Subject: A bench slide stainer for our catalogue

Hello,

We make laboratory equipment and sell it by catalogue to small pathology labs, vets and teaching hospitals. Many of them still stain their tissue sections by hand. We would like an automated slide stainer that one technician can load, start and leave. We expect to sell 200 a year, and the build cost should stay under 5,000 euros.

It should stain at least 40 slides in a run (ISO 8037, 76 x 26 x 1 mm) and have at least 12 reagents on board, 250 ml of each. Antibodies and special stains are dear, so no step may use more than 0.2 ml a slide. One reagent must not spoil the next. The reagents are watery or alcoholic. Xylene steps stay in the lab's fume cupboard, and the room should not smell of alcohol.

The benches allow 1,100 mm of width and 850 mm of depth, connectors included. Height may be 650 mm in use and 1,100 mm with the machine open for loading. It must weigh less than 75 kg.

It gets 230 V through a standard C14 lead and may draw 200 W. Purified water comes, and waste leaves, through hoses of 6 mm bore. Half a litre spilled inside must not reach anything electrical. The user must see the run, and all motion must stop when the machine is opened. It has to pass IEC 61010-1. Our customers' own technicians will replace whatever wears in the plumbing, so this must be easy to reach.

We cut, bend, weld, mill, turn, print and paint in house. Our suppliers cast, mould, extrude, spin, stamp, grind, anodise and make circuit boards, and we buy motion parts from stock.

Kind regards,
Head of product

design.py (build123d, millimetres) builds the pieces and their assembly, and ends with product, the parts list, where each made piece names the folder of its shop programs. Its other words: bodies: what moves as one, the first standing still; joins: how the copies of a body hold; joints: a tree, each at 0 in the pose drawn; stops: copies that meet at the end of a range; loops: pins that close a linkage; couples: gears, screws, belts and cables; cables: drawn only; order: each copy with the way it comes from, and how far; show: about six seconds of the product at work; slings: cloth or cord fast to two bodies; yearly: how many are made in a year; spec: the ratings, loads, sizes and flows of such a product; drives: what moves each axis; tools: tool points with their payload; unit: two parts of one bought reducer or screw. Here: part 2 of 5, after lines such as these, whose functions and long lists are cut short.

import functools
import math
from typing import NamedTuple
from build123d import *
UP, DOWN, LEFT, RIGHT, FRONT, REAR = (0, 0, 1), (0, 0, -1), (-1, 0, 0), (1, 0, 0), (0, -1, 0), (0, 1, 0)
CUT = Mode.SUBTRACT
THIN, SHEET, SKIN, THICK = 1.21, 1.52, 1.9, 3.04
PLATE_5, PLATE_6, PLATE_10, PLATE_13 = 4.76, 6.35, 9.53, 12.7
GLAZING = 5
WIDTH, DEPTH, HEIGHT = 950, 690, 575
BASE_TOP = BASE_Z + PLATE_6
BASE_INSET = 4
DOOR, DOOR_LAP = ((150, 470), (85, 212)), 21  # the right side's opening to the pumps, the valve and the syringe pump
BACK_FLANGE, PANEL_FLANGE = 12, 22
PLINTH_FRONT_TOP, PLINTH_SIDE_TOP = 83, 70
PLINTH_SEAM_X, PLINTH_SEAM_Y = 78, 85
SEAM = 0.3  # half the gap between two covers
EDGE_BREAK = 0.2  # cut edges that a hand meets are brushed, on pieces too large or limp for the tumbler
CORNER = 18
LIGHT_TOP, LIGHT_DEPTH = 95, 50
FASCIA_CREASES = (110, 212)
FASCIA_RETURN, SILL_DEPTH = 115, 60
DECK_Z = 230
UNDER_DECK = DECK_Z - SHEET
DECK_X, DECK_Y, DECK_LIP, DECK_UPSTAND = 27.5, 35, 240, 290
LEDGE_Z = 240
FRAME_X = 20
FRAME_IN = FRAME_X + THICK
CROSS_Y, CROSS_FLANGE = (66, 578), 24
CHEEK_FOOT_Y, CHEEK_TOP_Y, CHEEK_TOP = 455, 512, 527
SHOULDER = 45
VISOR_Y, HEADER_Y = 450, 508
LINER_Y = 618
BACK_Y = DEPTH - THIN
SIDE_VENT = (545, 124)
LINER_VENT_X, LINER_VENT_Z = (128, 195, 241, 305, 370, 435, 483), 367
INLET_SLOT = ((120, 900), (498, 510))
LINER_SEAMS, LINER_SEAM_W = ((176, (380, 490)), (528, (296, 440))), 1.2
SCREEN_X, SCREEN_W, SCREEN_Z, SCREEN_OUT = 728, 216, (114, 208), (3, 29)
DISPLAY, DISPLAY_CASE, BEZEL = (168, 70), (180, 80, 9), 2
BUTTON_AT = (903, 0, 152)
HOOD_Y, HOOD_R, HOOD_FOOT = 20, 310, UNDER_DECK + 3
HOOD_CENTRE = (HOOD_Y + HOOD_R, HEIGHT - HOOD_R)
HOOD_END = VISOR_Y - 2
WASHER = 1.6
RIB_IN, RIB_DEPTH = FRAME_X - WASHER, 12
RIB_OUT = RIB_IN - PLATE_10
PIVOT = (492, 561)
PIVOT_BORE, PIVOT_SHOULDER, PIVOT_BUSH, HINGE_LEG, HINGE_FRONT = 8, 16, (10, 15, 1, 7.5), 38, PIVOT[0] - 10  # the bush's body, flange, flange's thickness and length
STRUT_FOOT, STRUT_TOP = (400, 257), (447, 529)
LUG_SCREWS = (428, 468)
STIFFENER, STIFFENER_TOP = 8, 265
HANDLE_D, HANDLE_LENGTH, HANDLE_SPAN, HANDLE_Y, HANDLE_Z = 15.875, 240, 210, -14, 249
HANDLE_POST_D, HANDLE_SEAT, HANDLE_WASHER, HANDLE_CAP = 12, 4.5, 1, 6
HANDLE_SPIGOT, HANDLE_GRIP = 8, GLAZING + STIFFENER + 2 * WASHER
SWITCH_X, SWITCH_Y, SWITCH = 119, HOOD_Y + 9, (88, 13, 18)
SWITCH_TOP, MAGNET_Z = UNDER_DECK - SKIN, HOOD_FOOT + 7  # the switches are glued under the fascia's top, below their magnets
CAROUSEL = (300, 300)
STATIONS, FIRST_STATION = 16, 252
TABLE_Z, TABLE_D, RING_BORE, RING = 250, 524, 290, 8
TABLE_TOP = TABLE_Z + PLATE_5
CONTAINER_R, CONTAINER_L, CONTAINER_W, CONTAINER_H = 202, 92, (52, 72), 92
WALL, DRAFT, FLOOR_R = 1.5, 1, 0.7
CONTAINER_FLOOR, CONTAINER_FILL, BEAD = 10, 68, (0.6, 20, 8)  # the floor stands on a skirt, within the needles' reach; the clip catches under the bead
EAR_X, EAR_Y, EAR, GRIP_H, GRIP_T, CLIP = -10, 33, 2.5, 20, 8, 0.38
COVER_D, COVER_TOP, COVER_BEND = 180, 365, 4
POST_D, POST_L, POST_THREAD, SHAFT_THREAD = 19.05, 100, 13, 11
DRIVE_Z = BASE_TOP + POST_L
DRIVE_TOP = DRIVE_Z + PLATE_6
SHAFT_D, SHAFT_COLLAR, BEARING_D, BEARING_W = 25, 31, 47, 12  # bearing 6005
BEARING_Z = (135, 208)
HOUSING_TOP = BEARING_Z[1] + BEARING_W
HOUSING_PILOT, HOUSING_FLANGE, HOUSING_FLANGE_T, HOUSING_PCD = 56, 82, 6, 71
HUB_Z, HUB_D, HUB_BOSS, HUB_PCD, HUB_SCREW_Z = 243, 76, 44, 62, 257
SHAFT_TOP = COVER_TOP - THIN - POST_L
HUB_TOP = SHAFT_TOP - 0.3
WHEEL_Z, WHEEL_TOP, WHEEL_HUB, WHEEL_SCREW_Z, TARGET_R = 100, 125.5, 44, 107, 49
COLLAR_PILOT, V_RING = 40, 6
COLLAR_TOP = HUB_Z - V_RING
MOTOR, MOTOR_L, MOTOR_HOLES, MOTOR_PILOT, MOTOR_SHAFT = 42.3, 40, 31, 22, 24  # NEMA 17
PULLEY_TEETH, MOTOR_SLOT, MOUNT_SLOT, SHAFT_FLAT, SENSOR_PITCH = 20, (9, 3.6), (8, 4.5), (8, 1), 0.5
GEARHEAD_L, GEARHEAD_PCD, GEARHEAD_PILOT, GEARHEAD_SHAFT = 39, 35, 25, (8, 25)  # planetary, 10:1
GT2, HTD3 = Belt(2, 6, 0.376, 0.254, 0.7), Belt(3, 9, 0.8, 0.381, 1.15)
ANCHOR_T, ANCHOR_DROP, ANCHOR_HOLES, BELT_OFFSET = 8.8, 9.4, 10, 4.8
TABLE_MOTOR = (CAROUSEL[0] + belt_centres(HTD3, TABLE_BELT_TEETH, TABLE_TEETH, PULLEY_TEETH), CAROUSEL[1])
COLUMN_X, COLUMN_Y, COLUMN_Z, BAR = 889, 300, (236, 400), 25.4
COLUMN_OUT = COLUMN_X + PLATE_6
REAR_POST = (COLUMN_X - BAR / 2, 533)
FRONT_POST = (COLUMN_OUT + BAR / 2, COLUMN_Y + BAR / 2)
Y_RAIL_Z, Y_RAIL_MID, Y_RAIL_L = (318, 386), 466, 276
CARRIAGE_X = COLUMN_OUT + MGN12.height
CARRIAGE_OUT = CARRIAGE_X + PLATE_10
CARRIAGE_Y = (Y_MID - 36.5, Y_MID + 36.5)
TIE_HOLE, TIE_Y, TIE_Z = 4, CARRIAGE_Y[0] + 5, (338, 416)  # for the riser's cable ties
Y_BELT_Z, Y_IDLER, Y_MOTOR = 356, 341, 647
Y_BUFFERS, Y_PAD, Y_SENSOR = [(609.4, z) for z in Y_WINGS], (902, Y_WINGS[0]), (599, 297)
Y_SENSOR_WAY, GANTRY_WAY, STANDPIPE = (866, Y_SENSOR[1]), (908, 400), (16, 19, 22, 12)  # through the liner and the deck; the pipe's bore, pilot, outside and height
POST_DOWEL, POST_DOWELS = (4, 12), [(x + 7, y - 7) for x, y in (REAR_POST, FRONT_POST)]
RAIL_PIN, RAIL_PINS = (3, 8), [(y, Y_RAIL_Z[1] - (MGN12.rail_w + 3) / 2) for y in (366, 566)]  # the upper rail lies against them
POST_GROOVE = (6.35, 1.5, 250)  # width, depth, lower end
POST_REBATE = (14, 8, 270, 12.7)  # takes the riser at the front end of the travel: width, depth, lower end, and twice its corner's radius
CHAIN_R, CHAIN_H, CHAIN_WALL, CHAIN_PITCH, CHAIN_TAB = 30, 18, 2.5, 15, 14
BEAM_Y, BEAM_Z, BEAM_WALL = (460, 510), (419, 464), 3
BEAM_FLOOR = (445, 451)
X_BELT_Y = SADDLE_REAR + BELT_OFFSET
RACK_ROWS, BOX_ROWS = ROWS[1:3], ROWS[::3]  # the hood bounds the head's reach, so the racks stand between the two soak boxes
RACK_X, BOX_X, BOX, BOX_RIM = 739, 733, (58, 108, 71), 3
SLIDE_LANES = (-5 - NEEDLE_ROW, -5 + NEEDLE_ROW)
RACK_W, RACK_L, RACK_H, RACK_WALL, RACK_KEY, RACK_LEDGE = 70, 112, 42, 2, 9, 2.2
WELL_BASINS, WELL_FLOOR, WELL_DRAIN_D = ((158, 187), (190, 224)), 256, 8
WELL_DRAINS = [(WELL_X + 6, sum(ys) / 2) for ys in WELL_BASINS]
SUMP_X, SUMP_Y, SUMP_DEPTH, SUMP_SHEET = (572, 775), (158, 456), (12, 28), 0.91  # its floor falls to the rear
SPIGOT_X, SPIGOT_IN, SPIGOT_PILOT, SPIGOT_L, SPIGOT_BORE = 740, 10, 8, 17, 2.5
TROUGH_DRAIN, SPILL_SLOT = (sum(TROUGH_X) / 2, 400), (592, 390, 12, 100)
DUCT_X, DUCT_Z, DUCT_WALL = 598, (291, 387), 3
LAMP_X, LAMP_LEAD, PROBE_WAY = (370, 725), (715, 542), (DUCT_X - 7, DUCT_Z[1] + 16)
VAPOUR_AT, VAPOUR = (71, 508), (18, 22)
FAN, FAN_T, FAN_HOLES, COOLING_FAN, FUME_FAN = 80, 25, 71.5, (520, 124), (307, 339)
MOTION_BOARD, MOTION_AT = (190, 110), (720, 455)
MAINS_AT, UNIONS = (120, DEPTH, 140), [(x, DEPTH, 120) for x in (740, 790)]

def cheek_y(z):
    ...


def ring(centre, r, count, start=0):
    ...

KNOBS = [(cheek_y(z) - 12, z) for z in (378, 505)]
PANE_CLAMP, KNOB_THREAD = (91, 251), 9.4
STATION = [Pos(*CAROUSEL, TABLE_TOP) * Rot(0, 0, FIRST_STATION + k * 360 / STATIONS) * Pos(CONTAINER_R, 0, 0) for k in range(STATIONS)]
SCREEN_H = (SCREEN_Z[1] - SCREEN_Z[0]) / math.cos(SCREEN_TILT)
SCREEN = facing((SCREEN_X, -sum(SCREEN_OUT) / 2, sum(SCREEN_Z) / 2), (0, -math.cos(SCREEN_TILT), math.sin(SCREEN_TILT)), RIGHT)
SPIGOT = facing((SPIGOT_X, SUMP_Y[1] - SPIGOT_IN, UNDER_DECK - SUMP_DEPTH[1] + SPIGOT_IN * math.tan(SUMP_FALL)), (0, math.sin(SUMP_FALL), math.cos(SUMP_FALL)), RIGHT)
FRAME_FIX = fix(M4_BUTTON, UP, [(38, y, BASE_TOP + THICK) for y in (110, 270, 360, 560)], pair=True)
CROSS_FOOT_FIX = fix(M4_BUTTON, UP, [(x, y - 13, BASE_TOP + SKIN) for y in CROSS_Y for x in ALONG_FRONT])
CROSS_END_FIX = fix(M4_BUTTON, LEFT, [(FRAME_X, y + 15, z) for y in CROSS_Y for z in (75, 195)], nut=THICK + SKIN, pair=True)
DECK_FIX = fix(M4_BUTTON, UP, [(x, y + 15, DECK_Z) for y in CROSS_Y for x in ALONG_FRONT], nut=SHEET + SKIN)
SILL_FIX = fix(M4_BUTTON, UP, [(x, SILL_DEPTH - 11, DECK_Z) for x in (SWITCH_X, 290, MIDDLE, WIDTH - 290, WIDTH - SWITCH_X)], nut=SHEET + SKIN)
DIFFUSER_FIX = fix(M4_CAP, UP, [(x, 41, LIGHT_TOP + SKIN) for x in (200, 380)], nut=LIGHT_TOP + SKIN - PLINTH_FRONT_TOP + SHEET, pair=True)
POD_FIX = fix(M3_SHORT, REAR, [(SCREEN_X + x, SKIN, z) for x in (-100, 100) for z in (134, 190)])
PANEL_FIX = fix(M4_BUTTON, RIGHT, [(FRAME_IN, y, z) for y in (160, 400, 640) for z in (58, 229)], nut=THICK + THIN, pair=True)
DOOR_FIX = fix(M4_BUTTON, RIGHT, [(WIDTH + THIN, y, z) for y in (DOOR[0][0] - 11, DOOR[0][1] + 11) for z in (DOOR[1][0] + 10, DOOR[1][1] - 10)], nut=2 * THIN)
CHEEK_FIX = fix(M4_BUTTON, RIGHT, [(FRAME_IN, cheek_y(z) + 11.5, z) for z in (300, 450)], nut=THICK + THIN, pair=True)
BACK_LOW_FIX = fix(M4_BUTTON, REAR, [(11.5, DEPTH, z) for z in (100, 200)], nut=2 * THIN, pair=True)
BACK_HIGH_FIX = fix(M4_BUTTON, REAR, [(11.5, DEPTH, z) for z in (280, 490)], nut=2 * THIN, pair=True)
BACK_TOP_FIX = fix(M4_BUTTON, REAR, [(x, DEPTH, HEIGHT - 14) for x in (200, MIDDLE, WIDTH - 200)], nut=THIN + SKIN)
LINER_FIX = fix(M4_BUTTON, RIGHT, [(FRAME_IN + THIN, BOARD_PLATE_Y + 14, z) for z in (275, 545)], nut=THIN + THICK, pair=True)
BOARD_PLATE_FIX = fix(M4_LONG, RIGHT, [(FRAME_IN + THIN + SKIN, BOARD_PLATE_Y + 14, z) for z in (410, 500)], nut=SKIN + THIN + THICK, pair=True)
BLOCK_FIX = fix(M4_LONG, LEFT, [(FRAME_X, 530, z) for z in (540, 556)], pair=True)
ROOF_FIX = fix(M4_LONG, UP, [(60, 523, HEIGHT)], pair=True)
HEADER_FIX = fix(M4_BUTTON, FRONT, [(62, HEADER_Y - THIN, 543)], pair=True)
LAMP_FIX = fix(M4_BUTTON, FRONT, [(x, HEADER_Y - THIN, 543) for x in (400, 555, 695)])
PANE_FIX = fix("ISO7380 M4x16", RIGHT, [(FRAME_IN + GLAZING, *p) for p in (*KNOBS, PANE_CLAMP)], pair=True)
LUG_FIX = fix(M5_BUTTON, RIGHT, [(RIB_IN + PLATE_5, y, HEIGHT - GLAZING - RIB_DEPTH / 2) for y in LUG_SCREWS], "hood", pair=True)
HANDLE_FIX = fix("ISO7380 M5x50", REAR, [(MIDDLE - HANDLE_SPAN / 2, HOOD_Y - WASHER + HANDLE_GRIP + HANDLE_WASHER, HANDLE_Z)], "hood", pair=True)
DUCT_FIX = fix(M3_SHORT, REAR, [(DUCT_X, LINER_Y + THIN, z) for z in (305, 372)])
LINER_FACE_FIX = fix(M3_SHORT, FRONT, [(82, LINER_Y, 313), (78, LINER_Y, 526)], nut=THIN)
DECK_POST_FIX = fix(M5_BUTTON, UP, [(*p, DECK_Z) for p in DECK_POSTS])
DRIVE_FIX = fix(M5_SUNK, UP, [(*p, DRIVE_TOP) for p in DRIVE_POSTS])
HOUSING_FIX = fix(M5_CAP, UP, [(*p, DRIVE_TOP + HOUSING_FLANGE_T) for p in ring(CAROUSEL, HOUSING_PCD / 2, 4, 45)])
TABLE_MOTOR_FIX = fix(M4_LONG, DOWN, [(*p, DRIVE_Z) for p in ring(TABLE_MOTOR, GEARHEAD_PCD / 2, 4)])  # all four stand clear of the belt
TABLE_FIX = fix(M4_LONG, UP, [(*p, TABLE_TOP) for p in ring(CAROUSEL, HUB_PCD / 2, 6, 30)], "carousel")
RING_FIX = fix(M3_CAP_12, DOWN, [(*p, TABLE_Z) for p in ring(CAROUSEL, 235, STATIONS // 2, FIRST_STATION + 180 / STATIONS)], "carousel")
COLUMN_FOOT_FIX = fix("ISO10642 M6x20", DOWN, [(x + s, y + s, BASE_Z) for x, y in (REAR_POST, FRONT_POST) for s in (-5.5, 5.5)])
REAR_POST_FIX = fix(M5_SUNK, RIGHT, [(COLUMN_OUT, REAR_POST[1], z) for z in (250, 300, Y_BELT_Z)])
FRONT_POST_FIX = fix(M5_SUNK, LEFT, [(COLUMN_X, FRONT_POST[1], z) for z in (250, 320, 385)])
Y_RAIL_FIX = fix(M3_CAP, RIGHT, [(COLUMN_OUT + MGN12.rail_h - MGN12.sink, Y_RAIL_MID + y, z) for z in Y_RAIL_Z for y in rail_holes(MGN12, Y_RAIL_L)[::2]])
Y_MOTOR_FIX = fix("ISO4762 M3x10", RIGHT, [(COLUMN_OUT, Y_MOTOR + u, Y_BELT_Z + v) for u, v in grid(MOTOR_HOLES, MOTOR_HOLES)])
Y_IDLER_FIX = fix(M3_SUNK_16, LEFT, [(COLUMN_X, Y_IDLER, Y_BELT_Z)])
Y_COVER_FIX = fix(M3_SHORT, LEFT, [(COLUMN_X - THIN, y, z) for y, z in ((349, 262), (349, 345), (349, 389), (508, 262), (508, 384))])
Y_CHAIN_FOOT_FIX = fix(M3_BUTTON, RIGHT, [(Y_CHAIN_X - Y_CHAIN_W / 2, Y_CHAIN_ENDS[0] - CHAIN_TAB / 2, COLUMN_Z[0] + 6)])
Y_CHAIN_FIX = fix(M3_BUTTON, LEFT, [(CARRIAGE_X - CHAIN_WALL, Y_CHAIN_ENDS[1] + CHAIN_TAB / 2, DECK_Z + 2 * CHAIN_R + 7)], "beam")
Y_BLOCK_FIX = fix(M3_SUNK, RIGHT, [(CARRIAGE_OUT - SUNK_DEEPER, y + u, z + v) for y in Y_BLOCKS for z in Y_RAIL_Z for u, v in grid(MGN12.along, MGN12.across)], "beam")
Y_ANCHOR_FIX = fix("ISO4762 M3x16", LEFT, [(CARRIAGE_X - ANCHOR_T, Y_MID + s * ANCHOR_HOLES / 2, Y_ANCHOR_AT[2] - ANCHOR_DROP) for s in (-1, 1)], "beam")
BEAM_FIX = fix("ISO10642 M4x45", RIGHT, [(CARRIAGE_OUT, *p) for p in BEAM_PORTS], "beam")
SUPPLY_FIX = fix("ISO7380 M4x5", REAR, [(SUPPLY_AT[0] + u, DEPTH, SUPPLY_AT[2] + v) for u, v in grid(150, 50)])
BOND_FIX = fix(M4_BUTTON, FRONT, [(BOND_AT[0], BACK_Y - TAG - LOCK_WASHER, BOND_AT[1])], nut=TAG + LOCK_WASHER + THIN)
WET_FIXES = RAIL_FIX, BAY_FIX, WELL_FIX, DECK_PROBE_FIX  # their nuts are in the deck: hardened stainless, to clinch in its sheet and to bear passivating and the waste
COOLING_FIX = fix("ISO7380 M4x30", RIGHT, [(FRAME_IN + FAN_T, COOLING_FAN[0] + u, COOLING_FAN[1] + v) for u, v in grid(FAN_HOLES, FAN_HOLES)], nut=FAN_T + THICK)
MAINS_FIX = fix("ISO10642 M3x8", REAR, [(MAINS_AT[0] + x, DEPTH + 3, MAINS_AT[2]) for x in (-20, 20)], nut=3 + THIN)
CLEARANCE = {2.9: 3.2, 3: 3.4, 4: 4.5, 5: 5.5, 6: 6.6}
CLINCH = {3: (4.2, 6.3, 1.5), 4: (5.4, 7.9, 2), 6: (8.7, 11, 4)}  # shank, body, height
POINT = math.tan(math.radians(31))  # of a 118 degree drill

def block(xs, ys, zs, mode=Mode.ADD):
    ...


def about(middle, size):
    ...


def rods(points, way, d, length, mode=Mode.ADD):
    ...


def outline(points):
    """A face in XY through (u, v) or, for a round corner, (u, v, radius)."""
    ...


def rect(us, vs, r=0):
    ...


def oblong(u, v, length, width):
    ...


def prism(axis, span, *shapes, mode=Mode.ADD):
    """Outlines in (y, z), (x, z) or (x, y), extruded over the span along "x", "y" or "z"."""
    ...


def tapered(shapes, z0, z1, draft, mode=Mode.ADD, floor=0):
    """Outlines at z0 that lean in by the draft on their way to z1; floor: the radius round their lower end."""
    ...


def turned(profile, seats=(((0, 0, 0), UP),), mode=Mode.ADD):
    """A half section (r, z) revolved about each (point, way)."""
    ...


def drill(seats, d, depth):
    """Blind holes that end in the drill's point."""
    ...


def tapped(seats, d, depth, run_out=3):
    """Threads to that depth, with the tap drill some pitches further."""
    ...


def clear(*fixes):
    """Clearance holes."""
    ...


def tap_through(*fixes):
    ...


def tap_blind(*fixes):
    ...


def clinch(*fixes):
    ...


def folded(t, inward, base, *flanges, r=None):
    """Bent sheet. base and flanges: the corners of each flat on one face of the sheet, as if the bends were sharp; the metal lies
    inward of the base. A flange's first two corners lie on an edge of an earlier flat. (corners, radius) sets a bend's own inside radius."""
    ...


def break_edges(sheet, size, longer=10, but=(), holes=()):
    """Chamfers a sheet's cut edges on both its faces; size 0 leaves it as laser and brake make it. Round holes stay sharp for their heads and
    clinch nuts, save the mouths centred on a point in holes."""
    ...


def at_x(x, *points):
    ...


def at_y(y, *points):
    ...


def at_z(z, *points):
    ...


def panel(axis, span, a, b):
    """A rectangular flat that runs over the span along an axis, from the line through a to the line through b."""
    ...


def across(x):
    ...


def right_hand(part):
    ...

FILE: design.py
def side_frame(edge, fan):
    """Runs from the base plate to the roof: its upper part is the cheek's inner wall, and carries the hood's pivot."""
    front, rear, top, foot = SILL_DEPTH + 1, DEPTH - BASE_INSET, HEIGHT - 11, (FRAME_X, BASE_TOP)
    web = (FRAME_X, FRAME_IN)
    windows = [rect(ys, (85, 195), 12) for ys in ((130, 270), (300, 440))] if fan else [rect(*DOOR, 12)]
    with BuildPart() as frame:
        folded(THICK, RIGHT, at_x(FRAME_X, (front, BASE_TOP), (rear, BASE_TOP), (rear, top), (CHEEK_TOP_Y, top), (CHEEK_TOP_Y, CHEEK_TOP), (CHEEK_FOOT_Y, LEDGE_Z),
            (FASCIA_RETURN, LEDGE_Z), (front, UNDER_DECK)),
               *[panel("y", ys, foot, (FRAME_X + 28, BASE_TOP)) for ys in ((95, 290), (335, 575))], r=4)
        prism("x", web, *[rect((y - 10, y + 30), about(z, 20), 9) for y, z in KNOBS],
              rect(about(PANE_CLAMP[0], 20), (220, PANE_CLAMP[1] + 10), 4), rect(about(STRUT_FOOT[0], 28), (220, STRUT_FOOT[1] + 14), 12),
              rect((HINGE_FRONT, CHEEK_TOP_Y + 4), (PIVOT[1] - 14, PIVOT[1] + 8), 4))
        prism("x", web, *windows, mode=CUT)
        rods(at_x(FRAME_X, PIVOT), RIGHT, PIVOT_BORE + 0.5, THICK, CUT)
        rods(at_x(FRAME_X, STRUT_FOOT), RIGHT, CLINCH[6][0], THICK, CUT)
        clear(FRAME_FIX, CROSS_END_FIX, PANEL_FIX, CHEEK_FIX, BLOCK_FIX, PANE_FIX)
        clinch(LINER_FIX, BOARD_PLATE_FIX)
        if fan:
            rods(at_x(FRAME_X, COOLING_FAN), RIGHT, FAN - 4, THICK, CUT)
            clinch(COOLING_FIX)
        break_edges(frame.part, edge)
    return frame.part


def make_side_frame_left(edge=EDGE_BREAK):
    return side_frame(edge, fan=True)


def make_side_frame_right(edge=EDGE_BREAK):
    return right_hand(side_frame(edge, fan=False))


def make_cross_frame():  # drawn as the front one
    y, (x0, x1), foot, notch = CROSS_Y[0], across(FRAME_IN), BASE_TOP + SKIN, 64
    with BuildPart() as frame:
        folded(SKIN, REAR, at_y(y, (x0 + 62, foot), (x1 - 62, foot), (x1 - 62, notch), (x1, notch), (x1, UNDER_DECK), (x0, UNDER_DECK), (x0, notch), (x0 + 62, notch)),
               panel("x", (x0 + 6, x1 - 6), (y, UNDER_DECK), (y + CROSS_FLANGE, UNDER_DECK)),
               panel("x", (x0 + 62, x1 - 62), (y, foot), (y - CROSS_FLANGE + 2, foot)),
               *[panel("z", (notch, UNDER_DECK - 6), (x, y), (x, y + CROSS_FLANGE)) for x in (x0, x1)])
        prism("y", (y, y + SKIN), *[rect(about(x, 180), (70, 200), 12) for x in (160, 370, 580, 790)], mode=CUT)  # ways for air, cables and tubes
        clear(CROSS_FOOT_FIX)
        clinch(CROSS_END_FIX, DECK_FIX)
    return frame.part


def spacer_post(d, length):
    """A round post with an M5 thread in each end."""
    with BuildPart() as post:
        turned([(0, 0), (d / 2 - 0.5, 0), (d / 2, 0.5), (d / 2, length - 0.5), (d / 2 - 0.5, length), (0, length)])
        tapped([((0, 0, 0), DOWN), ((0, 0, length), UP)], 5, POST_THREAD)
    return post.part


def make_deck_post():
    return spacer_post(POST_D, UNDER_DECK - BASE_TOP)


def make_drive_post():
    return spacer_post(POST_D, POST_L)


def make_deck():
    """A tray for drips and spills. The racks, the trough, the wash well and the tray itself drain through it into the sump."""
    # Its corners are welded shut; silicone seals its screws and the gaps round the column's posts. The beads are left out
    (x0, x1), y0, y1, z = across(DECK_X), DECK_Y, LINER_Y, UNDER_DECK
    with BuildPart() as deck:
        folded(SHEET, UP, at_z(z, (x0, y0), (x1, y0), (x1, y1), (x0, y1)),
               panel("x", (x0 + 2, x1 - 2), (y0, z), (y0, DECK_LIP)),
               *[panel("y", (y0 + 2, y1 - 2), (x, z), (x, DECK_LIP)) for x in (x0, x1)],
               panel("x", (x0 + 2, x1 - 2), (y1, z), (y1, DECK_UPSTAND)))
        prism("z", (z, DECK_Z), rect(about(REAR_POST[0], BAR + 1), about(REAR_POST[1], BAR + 1)), mode=CUT)
        block((COLUMN_OUT - 0.5, x1 + 1), about(FRONT_POST[1], BAR + 1), (z, DECK_LIP), CUT)
        rods(at_z(z, CAROUSEL), UP, COLLAR_PILOT + 0.2, SHEET, CUT)
        prism("z", (z, DECK_Z), oblong(*SPILL_SLOT), *[rect((RACK_X + SLIDE_LANES[0] - 12.5, RACK_X + SLIDE_LANES[1] + 12.5), about(y, RACK_L - 6), 3) for y in RACK_ROWS], mode=CUT)
        rods(at_z(z, *WELL_DRAINS), UP, WELL_DRAIN_D + 2, SHEET, CUT)
        rods(at_z(z, TROUGH_DRAIN), UP, 24, SHEET, CUT)
        rods(at_z(z, GANTRY_WAY), UP, STANDPIPE[1] + 0.2, SHEET, CUT)
        clear(DECK_FIX, SILL_FIX, DECK_POST_FIX)
        clinch(*WET_FIXES)
    return deck.part


def sump_section():
    """Its inside in (y, z), from the front rim round to the rear one."""
    (y0, y1), (z0, z1) = SUMP_Y, (UNDER_DECK - depth for depth in SUMP_DEPTH)
    return (y0, UNDER_DECK), (y0, z0), (y1, z1), (y1, UNDER_DECK)


def make_sump():  # welded under the deck, it holds 1.2 litres
    front_rim, front, rear, rear_rim = sump_section()
    with BuildPart() as sump:
        folded(SUMP_SHEET, -SPIGOT.z_axis.direction, panel("x", SUMP_X, front, rear), panel("x", SUMP_X, front, front_rim), panel("x", SUMP_X, rear, rear_rim))
        rods([SPIGOT.position], -SPIGOT.z_axis.direction, SPIGOT_PILOT + 0.2, SUMP_SHEET, CUT)
    return sump.part


def make_sump_end():
    front_rim, front, rear, rear_rim = sump_section()
    with BuildPart() as end:
        prism("x", (0, SUMP_SHEET), [front_rim, (*front, SUMP_SHEET), (*rear, SUMP_SHEET), rear_rim])
    return end.part


def make_drain_spigot():  # its mouth is flush with the sump's floor; a barb for 3 mm hose
    bore, pilot, end = SPIGOT_BORE / 2, SPIGOT_PILOT / 2, -SPIGOT_L
    with BuildPart() as spigot:
        turned([(bore, 0), (pilot, 0), (pilot, -SUMP_SHEET), (6, -SUMP_SHEET), (6, end + 10), (2.1, end + 10), (2.1, end + 8), (1.8, end + 8), (1.8, end + 5), (2.1, end + 5),
                (2.1, end + 4), (1.6, end), (bore, end)])
    return spigot.part


def make_standpipe():  # the gantry's cables and tubes pass the deck higher than its lip
    bore, pilot, outside, top = STANDPIPE[0] / 2, STANDPIPE[1] / 2, STANDPIPE[2] / 2, STANDPIPE[3]
    with BuildPart() as pipe:
        turned([(bore + 0.6, -SHEET), (pilot, -SHEET), (pilot, 0), (outside, 0), (outside, top), (bore + 1.5, top), (bore, top - 1.5), (bore, 0.6 - SHEET)])
    return pipe.part


# ---- Covers ----

def make_fascia(edge=EDGE_BREAK):
    """Folded from one blank."""
    # The slits at its corners are filled and dressed before painting; they are drawn open
    (low, high), top, c, z = FASCIA_CREASES, UNDER_DECK, CORNER, LIGHT_TOP
    end, tuck, gap = FASCIA_RETURN - SEAM, 3, SKIN + 0.6

    def flank(x):
        """The corner facet, the side return and its ledge, at x = 0 or at the other side."""
        s = -1 if x else 1
        return [([(x + s * c, 0, low), (x + s * c, 0, high), (x + s * (c - 3), 3, high - 1), (x, c, top - 4), (x, c, z), (x + s * (c - 4), 4, z), (x + s * (c - 4), 4, low)], 4),
                (at_x(x, (c, z), (c, top - 4), (c + 6, top - gap), (SILL_DEPTH + 1, top - gap), (SILL_DEPTH + 1, top), (end, LEDGE_Z), (end, PLINTH_SIDE_TOP + 0.5),
                    (PLINTH_SEAM_Y, PLINTH_SIDE_TOP + 0.5),
                      (c + 8, PLINTH_FRONT_TOP + 0.5), (c + 8, z)), 4),
                [(x, SILL_DEPTH + 1, top), (x, end, LEDGE_Z), (x + s * (FRAME_X - SEAM), end, LEDGE_Z), (x + s * (FRAME_X - SEAM), SILL_DEPTH + 1, top)]]

    with BuildPart() as fascia:
        folded(SKIN, REAR, panel("x", across(c), (0, low), (0, high)),
               [(c + 4, 0, high), (WIDTH - c - 4, 0, high), (WIDTH - c - 2, 3, high + (top - high) * 3 / c), (WIDTH - 4, c, top), (4, c, top),
                   (c + 2, 3, high + (top - high) * 3 / c)],
               at_z(top, (4, c), (WIDTH - 4, c), (WIDTH, c + 6), (WIDTH, SILL_DEPTH - 1), (0, SILL_DEPTH - 1), (0, c + 6)),
               panel("x", across(c + 3), (0, low), (tuck, z)), panel("x", across(c + 3), (tuck, z), (LIGHT_DEPTH, z)),
               *flank(0), *flank(WIDTH))
        prism("y", (0, SKIN), rect(about(SCREEN_X, DISPLAY_CASE[0] + 4), (SCREEN_Z[0] + 4, SCREEN_Z[1] - 4), 2), mode=CUT)
        rods([BUTTON_AT], REAR, 22.2, SKIN, CUT)
        keyholes = [(x, y, top) for (x, y, _), way in DIFFUSER_FIX.seats]
        rods(keyholes, DOWN, 9, SKIN, CUT)  # for the key
        clear(DIFFUSER_FIX, POD_FIX._replace(screw="ISO7380 M3x1"))
        clinch(SILL_FIX)
        seams = [(x, end, low) for x in across(SKIN)]
        slit_ends = [(x, 1, level) for x in across(c + 1) for level in (low, high - SKIN)] + [(x, c, top - 3 * SKIN) for x in across(1.5)]
        break_edges(fascia.part, edge, longer=3, but=seams + slit_ends, holes=[BUTTON_AT, *keyholes])
        if edge:  # inside the seams to the side panels the break runs out under the ledges' bends
            prism("z", (PLINTH_SIDE_TOP, LEDGE_Z - 3 * SKIN), *[[(x, end), (x, end - edge), (x + s * edge, end)] for x, s in zip(across(SKIN), (-1, 1))], mode=CUT)
    return fascia.part


def make_diffuser():
    """Opal acrylic, lit through its rear edge."""
    c, y = CORNER, 2.5
    half = [(c - 1, y), (1, c + 1), (1, c + 7), (6, c + 7), (6, LIGHT_DEPTH)]
    with BuildPart() as diffuser:
        prism("z", (PLINTH_FRONT_TOP, LIGHT_TOP), [(*p, 4 * (k < 2)) for k, p in enumerate(half)] + [(WIDTH - p[0], p[1], 4 * (k < 2)) for k, p in enumerate(half)][::-1])
        rods([(x, y, LIGHT_TOP) for (x, y, _), way in DIFFUSER_FIX.seats], DOWN, 9, LIGHT_TOP - PLINTH_FRONT_TOP, CUT)  # room to grow with heat
    return diffuser.part


def on_screen(w, h, r, z0, z1, mode=Mode.ADD):
    add(Solid.extrude(Plane.XY.offset(z0) * outline(rect(about(0, w), about(0, h), r)), (0, 0, z1 - z0)).moved(SCREEN), mode=mode)


def make_screen_pod():
    with BuildPart() as pod:
        prism("y", (-SCREEN_OUT[1] - 1, 0), rect(about(SCREEN_X, SCREEN_W), SCREEN_Z, 5))
        on_screen(2 * SCREEN_W, 2 * SCREEN_H, 0, 0, 50, CUT)
        on_screen(DISPLAY_CASE[0] + 1, DISPLAY_CASE[1] + 1, 1, -40, 1, CUT)
        rods([(x, 0, z) for (x, y, z), way in POD_FIX.seats], FRONT, 4, 6, CUT)  # for heat-set inserts
    return pod.part


def make_screen_bezel():
    with BuildPart() as bezel:
        prism("z", (0, BEZEL), rect(about(0, SCREEN_W), about(0, SCREEN_H), 5))
        prism("z", (0, BEZEL), rect(about(0, DISPLAY[0] + 0.6), about(0, DISPLAY[1] + 0.6)), mode=CUT)
    return bezel.part


def side_panel(edge, vented):
    """The left one has the vent, the right one the service opening."""
    ys, lips, low = (FASCIA_RETURN + SEAM, BACK_Y), (FASCIA_RETURN + SEAM, BACK_Y - 3), PLINTH_SIDE_TOP + 0.5
    with BuildPart() as side:
        folded(THIN, RIGHT, panel("y", ys, (0, low), (0, LEDGE_Z)),
               panel("y", lips, (0, LEDGE_Z), (FRAME_X, LEDGE_Z)), panel("y", lips, (FRAME_X, LEDGE_Z), (FRAME_X, LEDGE_Z - 17)),
               panel("y", lips, (0, low), (FRAME_X - THIN, low)), panel("y", lips, (FRAME_X - THIN, low), (FRAME_X - THIN, low - 20)),
               panel("z", (low + 3, LEDGE_Z - 3), (0, BACK_Y), (FRAME_X - 2, BACK_Y)))
        if vented:
            prism("x", (0, THIN), *[oblong(SIDE_VENT[0] + 36 * (i - 2.5), SIDE_VENT[1] + 6.5 * (k - 4), 30, 3.2) for i in range(6) for k in range(9)], mode=CUT)
        else:
            prism("x", (0, THIN), rect(*DOOR, 8), mode=CUT)
            rods([(0, y, z) for (x, y, z), way in DOOR_FIX.seats], RIGHT, CLINCH[4][0], THIN, CUT)
        clinch(PANEL_FIX, BACK_LOW_FIX)
        break_edges(side.part, edge)
    return side.part


def make_side_panel_left(edge=EDGE_BREAK):
    return side_panel(edge, vented=True)


def make_side_panel_right(edge=EDGE_BREAK):
    return right_hand(side_panel(edge, vented=False))


def make_service_door(edge=EDGE_BREAK):
    (y0, y1), (z0, z1) = DOOR
    with BuildPart() as door:
        prism("x", (WIDTH, WIDTH + THIN), rect((y0 - DOOR_LAP, y1 + DOOR_LAP), (z0 - 8, z1 + 8), 6))
        clear(DOOR_FIX)
        break_edges(door.part, edge)
    return door.part


@functools.cache
def make_cheek_left(edge=EDGE_BREAK):
    low, high, room = LEDGE_Z + 0.5, CHEEK_TOP - SEAM, SHOULDER - SKIN - 0.8

    def front(x, z):
        return x, cheek_y(z), z

    crown = [front(SHOULDER - room * math.cos(a), HEIGHT - SHOULDER + room * math.sin(a)) for a in map(math.radians, range(0, 53, 4))]
    with BuildPart() as cheek:
        folded(THIN, RIGHT, [front(0, low), front(0, high), (0, BACK_Y, high), (0, BACK_Y, low)],
               [front(0, low + 1), front(0, high), front(crown[0][0], high), *crown, front(FRAME_X - SEAM, crown[-1][2]), front(FRAME_X - SEAM, 512), front(FRAME_X, 512),
                   front(FRAME_X, low + 1)],
               [front(FRAME_X, low + 1), front(FRAME_X, 490), (FRAME_X, cheek_y(490 - 3.4) + 17, 490 - 3.4), (FRAME_X, cheek_y(low + 5) + 17, low + 5)],
               panel("z", (low, high), (0, BACK_Y), (FRAME_X - 1, BACK_Y)))
        clinch(CHEEK_FIX, BACK_HIGH_FIX)
        break_edges(cheek.part, edge, longer=20)
    return cheek.part


def make_cheek_right(edge=EDGE_BREAK):
    return right_hand(make_cheek_left(edge))


def make_roof(edge=EDGE_BREAK):
    (x0, x1), z, front, inset = across(0), CHEEK_TOP + SEAM, CHEEK_TOP_Y - 4, SHOULDER + 3
    with BuildPart() as roof:
        folded(SKIN, DOWN, at_z(HEIGHT, (inset, VISOR_Y), (x1 - inset, VISOR_Y), (x1 - inset, front), (x1, front), (x1, BACK_Y), (x0, BACK_Y), (x0, front), (inset, front)),
               panel("x", across(inset), (VISOR_Y, HEIGHT), (VISOR_Y, HEIGHT - 13)),
               panel("x", across(inset + 6), (BACK_Y, HEIGHT), (BACK_Y, HEIGHT - 24)),
               *[(panel("y", (front, BACK_Y), (x, HEIGHT), (x, z)), SHOULDER - SKIN) for x in (x0, x1)])
        for xs in ((-1, inset), (x1 - inset, x1 + 1)):  # the shoulders end in the plane of the cheeks' fronts
            prism("x", xs, [(front - 1, z - 1), (cheek_y(z - 1), z - 1), (cheek_y(HEIGHT + 1), HEIGHT + 1), (front - 1, HEIGHT + 1)], mode=CUT)
        clear(ROOF_FIX)
        clinch(BACK_TOP_FIX)
        break_edges(roof.part, edge)
    return roof.part


def make_header():
    xs, y, z = across(SHOULDER + 3), HEADER_Y - THIN, 529
    with BuildPart() as header:
        folded(THIN, REAR, panel("x", xs, (y, z), (y, HEIGHT - SKIN - 0.5)), panel("x", across(78), (y, z), (y + 18, z)))
        clear(HEADER_FIX, LAMP_FIX)
    return header.part


def make_liner():
    (x0, x1), y, low, top = across(FRAME_IN), LINER_Y, DECK_Z + 6, HEIGHT - SKIN - 4
    with BuildPart() as liner:
        folded(THIN, REAR, at_y(y, (x0, low), (x1, low), (x1, top - 6), (x1 - 24, top + 3), (x0 + 24, top + 3), (x0, top - 6)),
               *[panel("z", (low, top - 6), (x, y), (x, y + 32)) for x in (x0, x1)])
        prism("y", (y, y + THIN), *[oblong(x, LINER_VENT_Z + z, 41, 2.8) for x in LINER_VENT_X for z in (-6.5, 0, 6.5)],
              rect(*INLET_SLOT, 1), rect(*map(about, VAPOUR_AT, VAPOUR)), rect((COLUMN_X - 2, CARRIAGE_X + 1), (low - 5, Y_BELT_Z + 27), 3), mode=CUT)
        prism("y", (y, y + THIN), *[rect(about(x, LINER_SEAM_W), zs) for x, zs in LINER_SEAMS], mode=CUT)
        rods(at_y(y, PROBE_WAY, LAMP_LEAD, Y_SENSOR_WAY), REAR, 8, THIN, CUT)
        clear(LINER_FIX, BOARD_PLATE_FIX, DUCT_FIX)
        clinch(LINER_FACE_FIX)
    return liner.part


def make_tube_duct():
    """Guards the deck probe's lead on its way down the liner."""
    with BuildPart() as duct:
        prism("z", DUCT_Z, rect(about(DUCT_X, BAR), (LINER_Y - BAR / 2, LINER_Y), 2))
        prism("z", DUCT_Z, rect(about(DUCT_X, BAR - 2 * DUCT_WALL), (LINER_Y - BAR / 2 + DUCT_WALL, LINER_Y - DUCT_WALL)), mode=CUT)
        tap_through(DUCT_FIX._replace(screw="ISO7380 M3x1"))
    return duct.part


def grilles(*middles):
    prism("y", (BACK_Y, DEPTH), *[oblong(x + u, z + 8 * k, 36, 4) for x, z in middles for u in (-21, 21) for k in range(-4, 5)], mode=CUT)


def make_rear_panel(edge=EDGE_BREAK):  # a channel that carries the mains, the power supply and the water
    edges = (PLINTH_SIDE_TOP + 0.5, LEDGE_Z - SEAM)
    with BuildPart() as back:
        folded(THIN, FRONT, panel("x", across(0), *[(DEPTH, z) for z in edges]), *[panel("x", across(DECK_X), (DEPTH, z), (DEPTH - PANEL_FLANGE, z)) for z in edges])
        grilles((520, 140), (620, 140))
        prism("y", (BACK_Y, DEPTH), rect(about(MAINS_AT[0], 27.5), about(MAINS_AT[2], 47.5), 2), mode=CUT)  # for an IEC 60320 C14 inlet with switch
        rods(UNIONS, FRONT, 10.5, THIN, CUT)
        clear(BACK_LOW_FIX, SUPPLY_FIX)
        clinch(MAINS_FIX, BOND_FIX)
        break_edges(back.part, edge)
    return back.part


def make_rear_cover(edge=EDGE_BREAK):  # comes off by itself, for the boards, the filter and the Y motor
    low = LEDGE_Z + SEAM
    with BuildPart() as back:
        folded(THIN, FRONT, panel("x", across(0), (DEPTH, low), (DEPTH, CHEEK_TOP)), panel("x", across(DECK_X), (DEPTH, low), (DEPTH - BACK_FLANGE, low)))
        prism("y", (BACK_Y, DEPTH), [(0, CHEEK_TOP), (WIDTH, CHEEK_TOP), (WIDTH, HEIGHT, SHOULDER), (0, HEIGHT, SHOULDER)])
        grilles(FUME_FAN, (MOTION_AT[0], 470))
        clear(BACK_HIGH_FIX, BACK_TOP_FIX)
        break_edges(back.part, edge)
    return back.part


# ---- Hood and panes ----

def hood_band(outer, inner, foot, end):
    """The hood's side view between two radii: up from the foot, round the arc, and back to the end."""
    (y, z), u = HOOD_CENTRE, HOOD_CENTRE[0]
    return [(y - outer, foot), (u - outer, z + outer, outer), (end, z + outer), (end, z + inner), (u - inner, z + inner, inner), (y - inner, foot)]


def make_hood():  # annealed after cutting and forming, so that alcohol doesn't craze it
    with BuildPart() as hood:
        prism("x", across(RIB_OUT), hood_band(HOOD_R, HOOD_R - GLAZING, HOOD_FOOT, HOOD_END))
        rods([(x, HOOD_Y, z) for (x, y, z), way in HANDLE_FIX.seats], REAR, HANDLE_SPIGOT + 1, GLAZING, CUT)
    return hood.part


def make_hood_stiffener():
    ys = (HOOD_Y + GLAZING, HOOD_Y + GLAZING + STIFFENER)
    with BuildPart() as stiffener:
        block(across(RIB_IN + 2), ys, (HOOD_FOOT, STIFFENER_TOP))
        rods([(x, ys[1], z) for (x, y, z), way in HANDLE_FIX.seats], FRONT, HANDLE_SPIGOT + 1, STIFFENER, CUT)
        rods([(x, ys[1], MAGNET_Z) for x in across(SWITCH_X)], FRONT, 8.1, STIFFENER, CUT)  # for the switch magnets, whose poles lie left and right
    return stiffener.part

@functools.cache
def make_hood_rib(edge=EDGE_BREAK):
    """Carries the hood's edge, and turns on a plastic bush."""
    xs, r = (RIB_OUT, RIB_IN), HOOD_R - GLAZING
    with BuildPart() as rib:
        prism("x", xs, hood_band(r, r - RIB_DEPTH, HOOD_FOOT, PIVOT[0]))
        rods(at_x(RIB_OUT, PIVOT), RIGHT, 2 * (HEIGHT - GLAZING - PIVOT[1]), PLATE_10)
        rods(at_x(RIB_OUT, PIVOT), RIGHT, PIVOT_BUSH[0], PLATE_10, CUT)
        tap_through(LUG_FIX._replace(screw="ISO7380 M5x16"))
        break_edges(rib.part, edge)
    return rib.part


def make_strut_lug():
    (y, z), top, front, rear = STRUT_TOP, HEIGHT - GLAZING - 0.5, LUG_SCREWS[0] - 6.5, LUG_SCREWS[1] + 6.5
    with BuildPart() as lug:
        prism("x", (RIB_IN, RIB_IN + PLATE_5), [(front, top, 2), (front, top - 12, 4), (y - 7, z - 8, 8), (y + 7, z - 8, 8), (rear, top - 12, 4), (rear, top, 2)])
        rods(at_x(RIB_IN, STRUT_TOP), RIGHT, 6, PLATE_5, CUT)
        clear(LUG_FIX)
    return lug.part


@functools.cache
def make_hinge_block_left():
    """The hood's pivot screws into its leg."""
    low, leg, inner, front, rear = 533, HINGE_LEG, 75, HINGE_FRONT, 538
    with BuildPart() as hinge:
        prism("z", (low, HEIGHT - SKIN), [(FRAME_IN, front), (leg, front, 3), (leg, HEADER_Y, 6), (inner, HEADER_Y), (inner, rear), (FRAME_IN, rear)])
        block((FRAME_IN, SHOULDER + 3), (front, rear), (PIVOT[1] + 8, HEIGHT), CUT)
        block((FRAME_IN, SHOULDER + 3), (HEADER_Y - 6, rear), (PIVOT[1] + 5.5, HEIGHT), CUT)  # clears the roof's shoulder
        rods(at_x(FRAME_IN, PIVOT), RIGHT, 6, leg - FRAME_IN, CUT)
        tap_blind(BLOCK_FIX, ROOF_FIX, HEADER_FIX)
    return hinge.part


def make_hinge_block_right():
    return right_hand(make_hinge_block_left())


def make_handle():
    r, seat = HANDLE_D / 2, HANDLE_SEAT
    with BuildPart() as handle:  # along z; its posts seat on the two flats toward +y
        turned([(0, -HANDLE_LENGTH / 2), (r - 2, -HANDLE_LENGTH / 2), (r, 2 - HANDLE_LENGTH / 2), (r, HANDLE_LENGTH / 2 - 2), (r - 2, HANDLE_LENGTH / 2), (0, HANDLE_LENGTH / 2)])
        turned(rect((r - 0.4, r + 1), (0, 0.6)), [((0, 0, s * (HANDLE_LENGTH / 2 - HANDLE_CAP)), (0, 0, -s)) for s in (-1, 1)], CUT)
        for z in about(0, HANDLE_SPAN):
            block((-r, r), (seat, r + 1), about(z, HANDLE_POST_D + 1), CUT)
            tapped([((0, seat, z), REAR)], 5, 8, run_out=2)
    return handle.part


def make_handle_post():
    """Its spigot runs through the acrylic, so that the screw tightens on steel."""
    r, spigot, length = HANDLE_POST_D / 2, HANDLE_SPIGOT / 2, HOOD_Y - WASHER - HANDLE_Y - HANDLE_SEAT
    with BuildPart() as post:
        turned([(2.75, -HANDLE_GRIP), (spigot - 0.3, -HANDLE_GRIP), (spigot, 0.3 - HANDLE_GRIP), (spigot, 0), (r, 0), (r, length - 0.4), (r - 0.4, length), (2.75, length)])
    return post.part


def make_side_pane():
    r, (y, z), low, front = HOOD_R - GLAZING - 2, HOOD_CENTRE, DECK_LIP + 1, HOOD_Y + GLAZING + STIFFENER + 2
    rise = math.sqrt(r * r - (y - front) ** 2)
    with BuildPart() as pane:
        with BuildSketch(Plane.YZ.offset(FRAME_IN)):
            with BuildLine():
                Polyline((y, z + r), (420, z + r), (420, 517), (cheek_y(517) - 1, 517), (CHEEK_FOOT_Y - 1, low), (front, low), (front, z + rise))
                RadiusArc((front, z + rise), (y, z + r), r)
            make_face()
            with Locations(STRUT_FOOT):
                Circle(8, mode=CUT)
            with Locations(*KNOBS, PANE_CLAMP):
                Circle(2.75, mode=CUT)
        extrude(amount=GLAZING)
    return pane.part


def make_pane_knob():
    with BuildPart() as knob:
        turned([(0, 0), (6.6, 0), (7, 0.4), (7, 14), (6, 15), (0, 15)])
        tapped([((0, 0, 0), DOWN)], 4, KNOB_THREAD)
    return knob.part


def make_pane_clamp():
    with BuildPart() as clamp:
        block(about(0, POST_D), about(0, POST_D), (0, PLATE_13))
        rods([(0, 0, 0)], UP, 4, PLATE_13, CUT)
    return clamp.part


# ---- Carousel ----

def make_drive_plate():
    (x, y), (u, v), zs = CAROUSEL, TABLE_MOTOR, (DRIVE_Z, DRIVE_TOP)
    with BuildPart() as plate:
        prism("z", zs, rect((x - 72, x + 162), about(y, 134), 12))
        rods(at_z(DRIVE_Z, CAROUSEL), UP, HOUSING_PILOT + 0.3, PLATE_6, CUT)
        prism("z", zs, oblong(u, v, GEARHEAD_PILOT + 4, GEARHEAD_PILOT + 0.5), mode=CUT)  # the motor slides to tension the belt
        prism("z", zs, *[oblong(*p[:2], *MOUNT_SLOT) for p, way in TABLE_MOTOR_FIX.seats], mode=CUT)
        rods([(x - TARGET_R, y, DRIVE_Z)], UP, 5, PLATE_6, CUT)
        clear(DRIVE_FIX)
        tap_through(HOUSING_FIX)
    return plate.part


def make_bearing_housing():  # for two 6005 bearings
    z0, z1, seat, pilot, flange, body = BEARING_Z[0], HOUSING_TOP, (BEARING_D - 0.02) / 2, HOUSING_PILOT / 2, HOUSING_FLANGE / 2, 29
    with BuildPart() as housing:
        turned([(seat + 0.5, z0), (pilot - 0.5, z0), (pilot, z0 + 0.5), (pilot, DRIVE_TOP), (flange, DRIVE_TOP), (flange, DRIVE_TOP + HOUSING_FLANGE_T),
            (body, DRIVE_TOP + HOUSING_FLANGE_T), (body, z1), (seat + 0.5, z1),
                (seat, z1 - 0.5), (seat, BEARING_Z[1]), (seat - 3, BEARING_Z[1]), (seat - 3, z0 + BEARING_W), (seat, z0 + BEARING_W), (seat, z0 + 0.5)])
        rods([(x - CAROUSEL[0], y - CAROUSEL[1], z) for (x, y, z), way in HOUSING_FIX.seats], DOWN, CLEARANCE[5], HOUSING_FLANGE_T, CUT)
    return housing.part


def make_carousel_shaft():
    r, collar, z0 = SHAFT_D / 2, SHAFT_COLLAR / 2, WHEEL_Z + 0.5
    tight, slip = (SHAFT_D + 0.01) / 2, (SHAFT_D - 0.02) / 2  # k6 for the bearings, g7 for the wheel and the hub
    with BuildPart() as shaft:
        turned([(0, z0), (r - 1, z0), (slip, z0 + 1), (slip, BEARING_Z[0] - 2), (tight, BEARING_Z[0] - 1), (tight, HOUSING_TOP), (collar, HOUSING_TOP), (collar, HUB_Z),
            (slip, HUB_Z), (slip, SHAFT_TOP - 1), (r - 1, SHAFT_TOP), (0, SHAFT_TOP)])
        tapped([((0, 0, z0), DOWN), ((0, 0, SHAFT_TOP), UP)], 5, SHAFT_THREAD)
        for z in (WHEEL_SCREW_Z, HUB_SCREW_Z):  # flats for the set screws
            block((r - SHAFT_FLAT[1], r + 1), (-r, r), about(z, SHAFT_FLAT[0]), CUT)
    return shaft.part


def sleeve(bore, d, length):
    with BuildPart() as ring_:
        turned([(bore / 2 + 0.3, 0), (d / 2, 0), (d / 2, length), (bore / 2 + 0.3, length), (bore / 2, length - 0.3), (bore / 2, 0.3)])
    return ring_.part


def make_bearing_spacer():
    return sleeve(SHAFT_D + 0.2, SHAFT_COLLAR, BEARING_Z[1] - BEARING_Z[0] - BEARING_W)


def make_wheel_spacer():
    return sleeve(SHAFT_D + 0.2, SHAFT_COLLAR, BEARING_Z[0] - WHEEL_TOP)


def make_end_washer():
    with BuildPart() as washer:
        Cylinder(17, THICK, align=(Align.CENTER, Align.CENTER, Align.MIN))
        rods([(0, 0, 0)], UP, CLEARANCE[5], THICK, CUT)
    return washer.part


def make_deck_collar():  # keeps spills from the bearings
    bore, pilot = SHAFT_COLLAR / 2 + 1, COLLAR_PILOT / 2
    with BuildPart() as collar:
        turned([(bore, UNDER_DECK), (pilot, UNDER_DECK), (pilot, DECK_Z), (pilot + 2, DECK_Z), (pilot + 2, COLLAR_TOP), (bore, COLLAR_TOP)])
    return collar.part


def make_carousel_hub():
    bore, top = SHAFT_D / 2, HUB_TOP
    with BuildPart() as hub:
        turned([(bore + 0.5, HUB_Z), (HUB_D / 2, HUB_Z), (HUB_D / 2, TABLE_Z), (HUB_BOSS / 2, TABLE_Z), (HUB_BOSS / 2, top - 1), (HUB_BOSS / 2 - 1, top), (bore, top),
            (bore, HUB_Z + 0.5)])
        rods([(x - CAROUSEL[0], y - CAROUSEL[1], TABLE_Z) for (x, y, z), way in TABLE_FIX.seats], DOWN, 4, TABLE_Z - HUB_Z, CUT)
        rods([(0, 0, HUB_SCREW_Z)], RIGHT, 5, HUB_BOSS, CUT)
    return hub.part


def make_carousel_plate():
    with BuildPart() as plate:
        rods(at_z(TABLE_Z, CAROUSEL), UP, TABLE_D, PLATE_5)
        rods(at_z(TABLE_Z, CAROUSEL), UP, HUB_BOSS + 0.3, PLATE_5, CUT)
        rods(at_z(TABLE_Z, *ring(CAROUSEL, CONTAINER_R + 8, STATIONS, FIRST_STATION)), UP, 50, PLATE_5, CUT)  # each pocket drains
        rods([p for p, way in RING_FIX.seats], UP, 4, PLATE_5, CUT)  # the ring grows more with heat
        clear(TABLE_FIX)
    return plate.part


def container_plan(grow=0.0):
    """The container's rim from above; x points away from the carousel's axis."""
    x, (a, b) = CONTAINER_L / 2 + grow, (w / 2 + grow for w in CONTAINER_W)
    return [(-x, -a, 4 + grow), (x, -b, 4 + grow), (x, b, 4 + grow), (-x, a, 4 + grow)]


def make_pocket_ring():
    pocket = Solid.extrude(outline(container_plan(0.4 - (CONTAINER_H - RING) * math.tan(math.radians(DRAFT)))), (0, 0, RING))
    with BuildPart() as pockets:
        rods(at_z(TABLE_TOP, CAROUSEL), UP, TABLE_D, RING)
        rods(at_z(TABLE_TOP, CAROUSEL), UP, RING_BORE, RING, CUT)
        add([pocket.moved(place) for place in STATION], mode=CUT)
        tap_through(RING_FIX)
    return pockets.part


def make_hub_cover():
    r, low, bend = COVER_D / 2, TABLE_TOP + 1, COVER_BEND
    with BuildPart() as cover:
        turned([(2.75, COVER_TOP), (r, COVER_TOP, bend + THIN), (r, low), (r - THIN, low), (r - THIN, COVER_TOP - THIN, bend), (2.75, COVER_TOP - THIN)])
    return cover.part


def middle_foot(x, height):
    """Under a raised floor: the sprue, trimmed level with the skirt."""
    turned([(0, 0), (1.7, 0), (1.7 + height * math.tan(math.radians(DRAFT)), height), (0, height)], [((x, 0, 0), UP)])


def container_body():
    """The container as if it were full, with its skirt, the two ears that take a handle, and the bead that takes a clip."""
    end, (proud, width, drop) = -CONTAINER_L / 2, BEAD
    with BuildPart() as body:
        tapered([container_plan()], CONTAINER_H, 0, DRAFT)
        tapered([container_plan(-1.2 - CONTAINER_H * math.tan(math.radians(DRAFT)))], 0, CONTAINER_FLOOR - WALL, DRAFT, CUT)
        middle_foot(0, CONTAINER_FLOOR - WALL)
        prism("z", (CONTAINER_H - EAR, CONTAINER_H), oblong(EAR_X, 0, 7.2, 2 * EAR_Y + 7.2))
        tapered([rect((end - proud, end + 1), about(0, width))], CONTAINER_H, CONTAINER_H - drop, DRAFT)
    return body.part


@functools.cache
def make_container():
    with BuildPart() as container:
        add(container_body())
        tapered([container_plan(-WALL)], CONTAINER_H, CONTAINER_FLOOR, DRAFT, CUT, FLOOR_R)
        rods(at_z(CONTAINER_H, (EAR_X, -EAR_Y), (EAR_X, EAR_Y)), DOWN, CLEARANCE[2.9], EAR, CUT)
    return container.part


def bail(span, length, zs, leg, bar, r):
    """A handle like an inverted U in (y, z)."""
    half, (z0, z1) = length / 2, zs
    prism("x", span, [(-half, z0), (-half, z1, r), (half, z1, r), (half, z0), (half - leg, z0), (half - leg, z1 - bar, r / 2), (leg - half, z1 - bar, r / 2), (leg - half, z0)])


def make_container_handle():
    with BuildPart() as grip:
        bail(about(0, GRIP_T), 2 * EAR_Y + 7, (0, GRIP_H), 7, 6, 6)
        drill([((0, y, 0), DOWN) for y in (-EAR_Y, EAR_Y)], 2.2, 10)
    return grip.part


def make_container_clip():
    """Sprung on to the inner rim of a container that has no handle; it carries the reagent's tag. Its nose catches under the bead."""
    ys, (proud, width, drop), top, stand, nose, squeeze = about(0, 14), BEAD, 7 - CLIP, 1.3, 0.35, 0.25
    catch = [(-stand, top), (-stand, stand - proud - drop), (nose, -nose - proud - drop), (nose - 1.7, -nose - proud - drop - 2.5)]
    back = [(WALL + 0.05, top), (WALL - squeeze, -13)]  # only its tip bears; it is the longer leg, and leads
    catch, back = ([(x - CONTAINER_L / 2 - z * math.tan(math.radians(DRAFT)), CONTAINER_H + z) for x, z in leg] for leg in (catch, back))
    with BuildPart() as clip:
        folded(CLIP, UP, panel("y", ys, catch[0], back[0]), panel("y", ys, *back), *[panel("y", ys, a, b) for a, b in zip(catch, catch[1:])])
    return clip.part


# ---- Y column ----

def make_y_plate():
    xs, (z0, z1), rear = (COLUMN_X, COLUMN_OUT), COLUMN_Z, LINER_Y - 2.5
    with BuildPart() as plate:
        prism("x", xs, [(COLUMN_Y, z0), (rear - 8, z0), (rear - 8, 304), (rear + 1.5, 304), (rear + 1.5, Y_BELT_Z - 24), (Y_MOTOR + 26, Y_BELT_Z - 24, 3),
            (Y_MOTOR + 26, Y_BELT_Z + 24, 3),
                        (rear, Y_BELT_Z + 24), (rear, z1), (COLUMN_Y, z1)])
        prism("x", xs, oblong(Y_MOTOR, Y_BELT_Z, MOTOR_PILOT + 6.5, MOTOR_PILOT + 0.5), *[oblong(p[1], p[2], *MOTOR_SLOT) for p, way in Y_MOTOR_FIX.seats], mode=CUT)  # the motor slides to tension the belt
        prism("x", xs, rect(about(Y_RAIL_MID - 45, 50), (Y_BELT_Z - 25, Y_BELT_Z + 13), 5), mode=CUT)  # reaches the belt anchor
        rods(at_x(COLUMN_X, *Y_BUFFERS), RIGHT, 4, PLATE_6, CUT)
        rods(at_x(COLUMN_X, Y_SENSOR), RIGHT, 5, PLATE_6, CUT)  # the home switch sees the carriage's face pass
        rods(at_x(COLUMN_X, *RAIL_PINS), RIGHT, RAIL_PIN[0], PLATE_6, CUT)
        clear(REAR_POST_FIX, FRONT_POST_FIX, Y_IDLER_FIX)
        tap_through(Y_RAIL_FIX, Y_COVER_FIX, Y_CHAIN_FOOT_FIX)
    return plate.part


def column_post(at, fixing, dowel):
    """Its foot is milled square, and finds a dowel in the base plate."""
    r, (width, depth, low), front = POST_DOWEL[0] / 2 + 0.05, POST_GROOVE, at[1] - BAR / 2
    with BuildPart() as post:
        block(about(at[0], BAR), about(at[1], BAR), (BASE_TOP, COLUMN_Z[1]))
        turned([(0, 0), (r + 0.8, 0), (r, -0.8), (r, -8), (0, -8 - POINT * r)], [((*dowel, BASE_TOP), DOWN)], CUT)
        tap_blind(COLUMN_FOOT_FIX, fixing)
        if at == REAR_POST:
            prism("y", (front, front + depth), rect(about(at[0], width), (low, COLUMN_Z[1] + width), width / 2), mode=CUT)
        else:
            (width, depth, low, cutter), right, rear = POST_REBATE, at[0] + BAR / 2, front + BAR
            prism("y", (rear - depth, rear), rect((right - width, right + cutter), (low, COLUMN_Z[1] + cutter), cutter / 2), mode=CUT)
    return post.part


def make_rear_post():
    return column_post(REAR_POST, REAR_POST_FIX, POST_DOWELS[0])


def make_front_post():
    return column_post(FRONT_POST, FRONT_POST_FIX, POST_DOWELS[1])


def make_y_carriage():
    (y0, y1), low, top = CARRIAGE_Y, DECK_Z + 2 * CHAIN_R + 1, BEAM_Z[1] + 3
    with BuildPart() as carriage:
        prism("x", (CARRIAGE_X, CARRIAGE_OUT), [(y0, low, 8), (y1, low, 3), (y1, COLUMN_Z[1] + 2, 6), (BEAM_Y[1], BEAM_Z[0] + 6, 6), (BEAM_Y[1], top), (BEAM_Y[0] - 4, top),
            (BEAM_Y[0] - 4, BEAM_Z[0] - 8),
                                                (y0 - 12, BEAM_Z[0] - 8), (y0 - 12, BEAM_FLOOR[0], 5), (y0, BEAM_FLOOR[0], 5), (y0, Y_BELT_Z + 11, 3), (y0 + 21, Y_BELT_Z + 11, 3),
                                                    (y0 + 21, Y_BELT_Z - 11, 3), (y0, Y_BELT_Z - 11, 3)])
        rods([(CARRIAGE_X, TIE_Y, z) for z in TIE_Z], RIGHT, TIE_HOLE, PLATE_10, CUT)
        clear(Y_BLOCK_FIX, BEAM_FIX)
        tap_through(Y_ANCHOR_FIX, Y_CHAIN_FIX)
    return carriage.part


def belt_teeth(belt, first, count, play=0.0):
    """The toothed side of a belt, as (way along it, height outside the pitch line)."""
    root, tip = -belt.land - play, -belt.land - belt.tooth + 0.03 - play
    return [((first + k + 0.5 + s * u) * belt.pitch + s * play, h) for k in range(count) for s, u, h in ((-1, 0.3, root), (-1, 0.16, tip), (1, 0.16, tip), (1, 0.3, root))]


def make_belt_anchor():
    """The belt's two ends are pushed sideways into the toothed slot. x runs along the belt, the pitch line is y = 0, the seat z = 0."""
    half, play = 12, 0.04
    slot = [(-half, -GT2.back - play), (half, -GT2.back - play), (half, GT2.land + play), *[(s, -h) for s, h in belt_teeth(GT2, -half // 2, half, play)[::-1]],
        (-half, GT2.land + play)]
    with BuildPart() as anchor:
        prism("z", (0, ANCHOR_T), rect(about(0, 2 * half), (-ANCHOR_DROP - 3.5, 4.5), 1))
        prism("z", (BELT_OFFSET - GT2.width / 2 - 0.1, ANCHOR_T), slot, mode=CUT)
        rods(at_z(0, *[(x, -ANCHOR_DROP) for x in about(0, ANCHOR_HOLES)]), UP, CLEARANCE[3], ANCHOR_T, CUT)
    return anchor.part


def idler_pin(collar):
    """Drawn against its wall by a countersunk screw; the idler stands between its head and a spacer."""
    with BuildPart() as pin:
        turned([(0, 0), (2.2, 0), (2.49, 0.3), (2.49, collar + 9.1), (3.5, collar + 9.1), (3.5, collar + 10), (0, collar + 10)])
        rods([(0, 0, 0)], UP, 3, collar + 10, CUT)
    return pin.part


X_IDLER_GAP = BEAM_Y[1] - BEAM_WALL - X_BELT_Y - 4.5
Y_IDLER_GAP = CARRIAGE_X - BELT_OFFSET - COLUMN_OUT - 4.5


def make_x_idler_pin():
    return idler_pin(X_IDLER_GAP)


def make_y_idler_pin():
    return idler_pin(Y_IDLER_GAP)


def make_y_idler_spacer():
    return sleeve(5.1, 7, Y_IDLER_GAP)


def make_y_cover():
    x, y0, y1, z0, z1 = COLUMN_X - THIN, COLUMN_Y - 9, REAR_POST[1] - BAR / 2 - 0.5, DECK_Z + 1, COLUMN_Z[1] + 4
    with BuildPart() as cover:
        folded(THIN, RIGHT, panel("y", (y0, y1), (x, z0), (x, z1)), panel("y", (y0 + 2, y1), (x, z1), (CARRIAGE_X - 2, z1)),
               at_y(y0, (x, z0), (x, z1 - 2), (x + 6, z1 - 2), (x + 6, z1), (WIDTH - DECK_X - 2 * SHEET, z1), (WIDTH - DECK_X - 2 * SHEET, z0)), r=2)
        clear(Y_COVER_FIX)
    return cover.part


# ---- Beam ----

def beam_section():
    """Outline and hollow in (y, z): a closed box for stiffness and cables, and two skirts that hide rail and belt."""
    (y0, y1), (z0, z1), (f0, f1), w = BEAM_Y, BEAM_Z, BEAM_FLOOR, BEAM_WALL
    return ([(y0, z0), (y0 + w, z0), (y0 + w, f0), (y1 - w, f0), (y1 - w, z0), (y1, z0), (y1, z1), (y0, z1)],
            [(y0 + 14, f1), (y1 - 9, f1), (y1 - 9, z1 - w), (y0 + 14, z1 - w)])
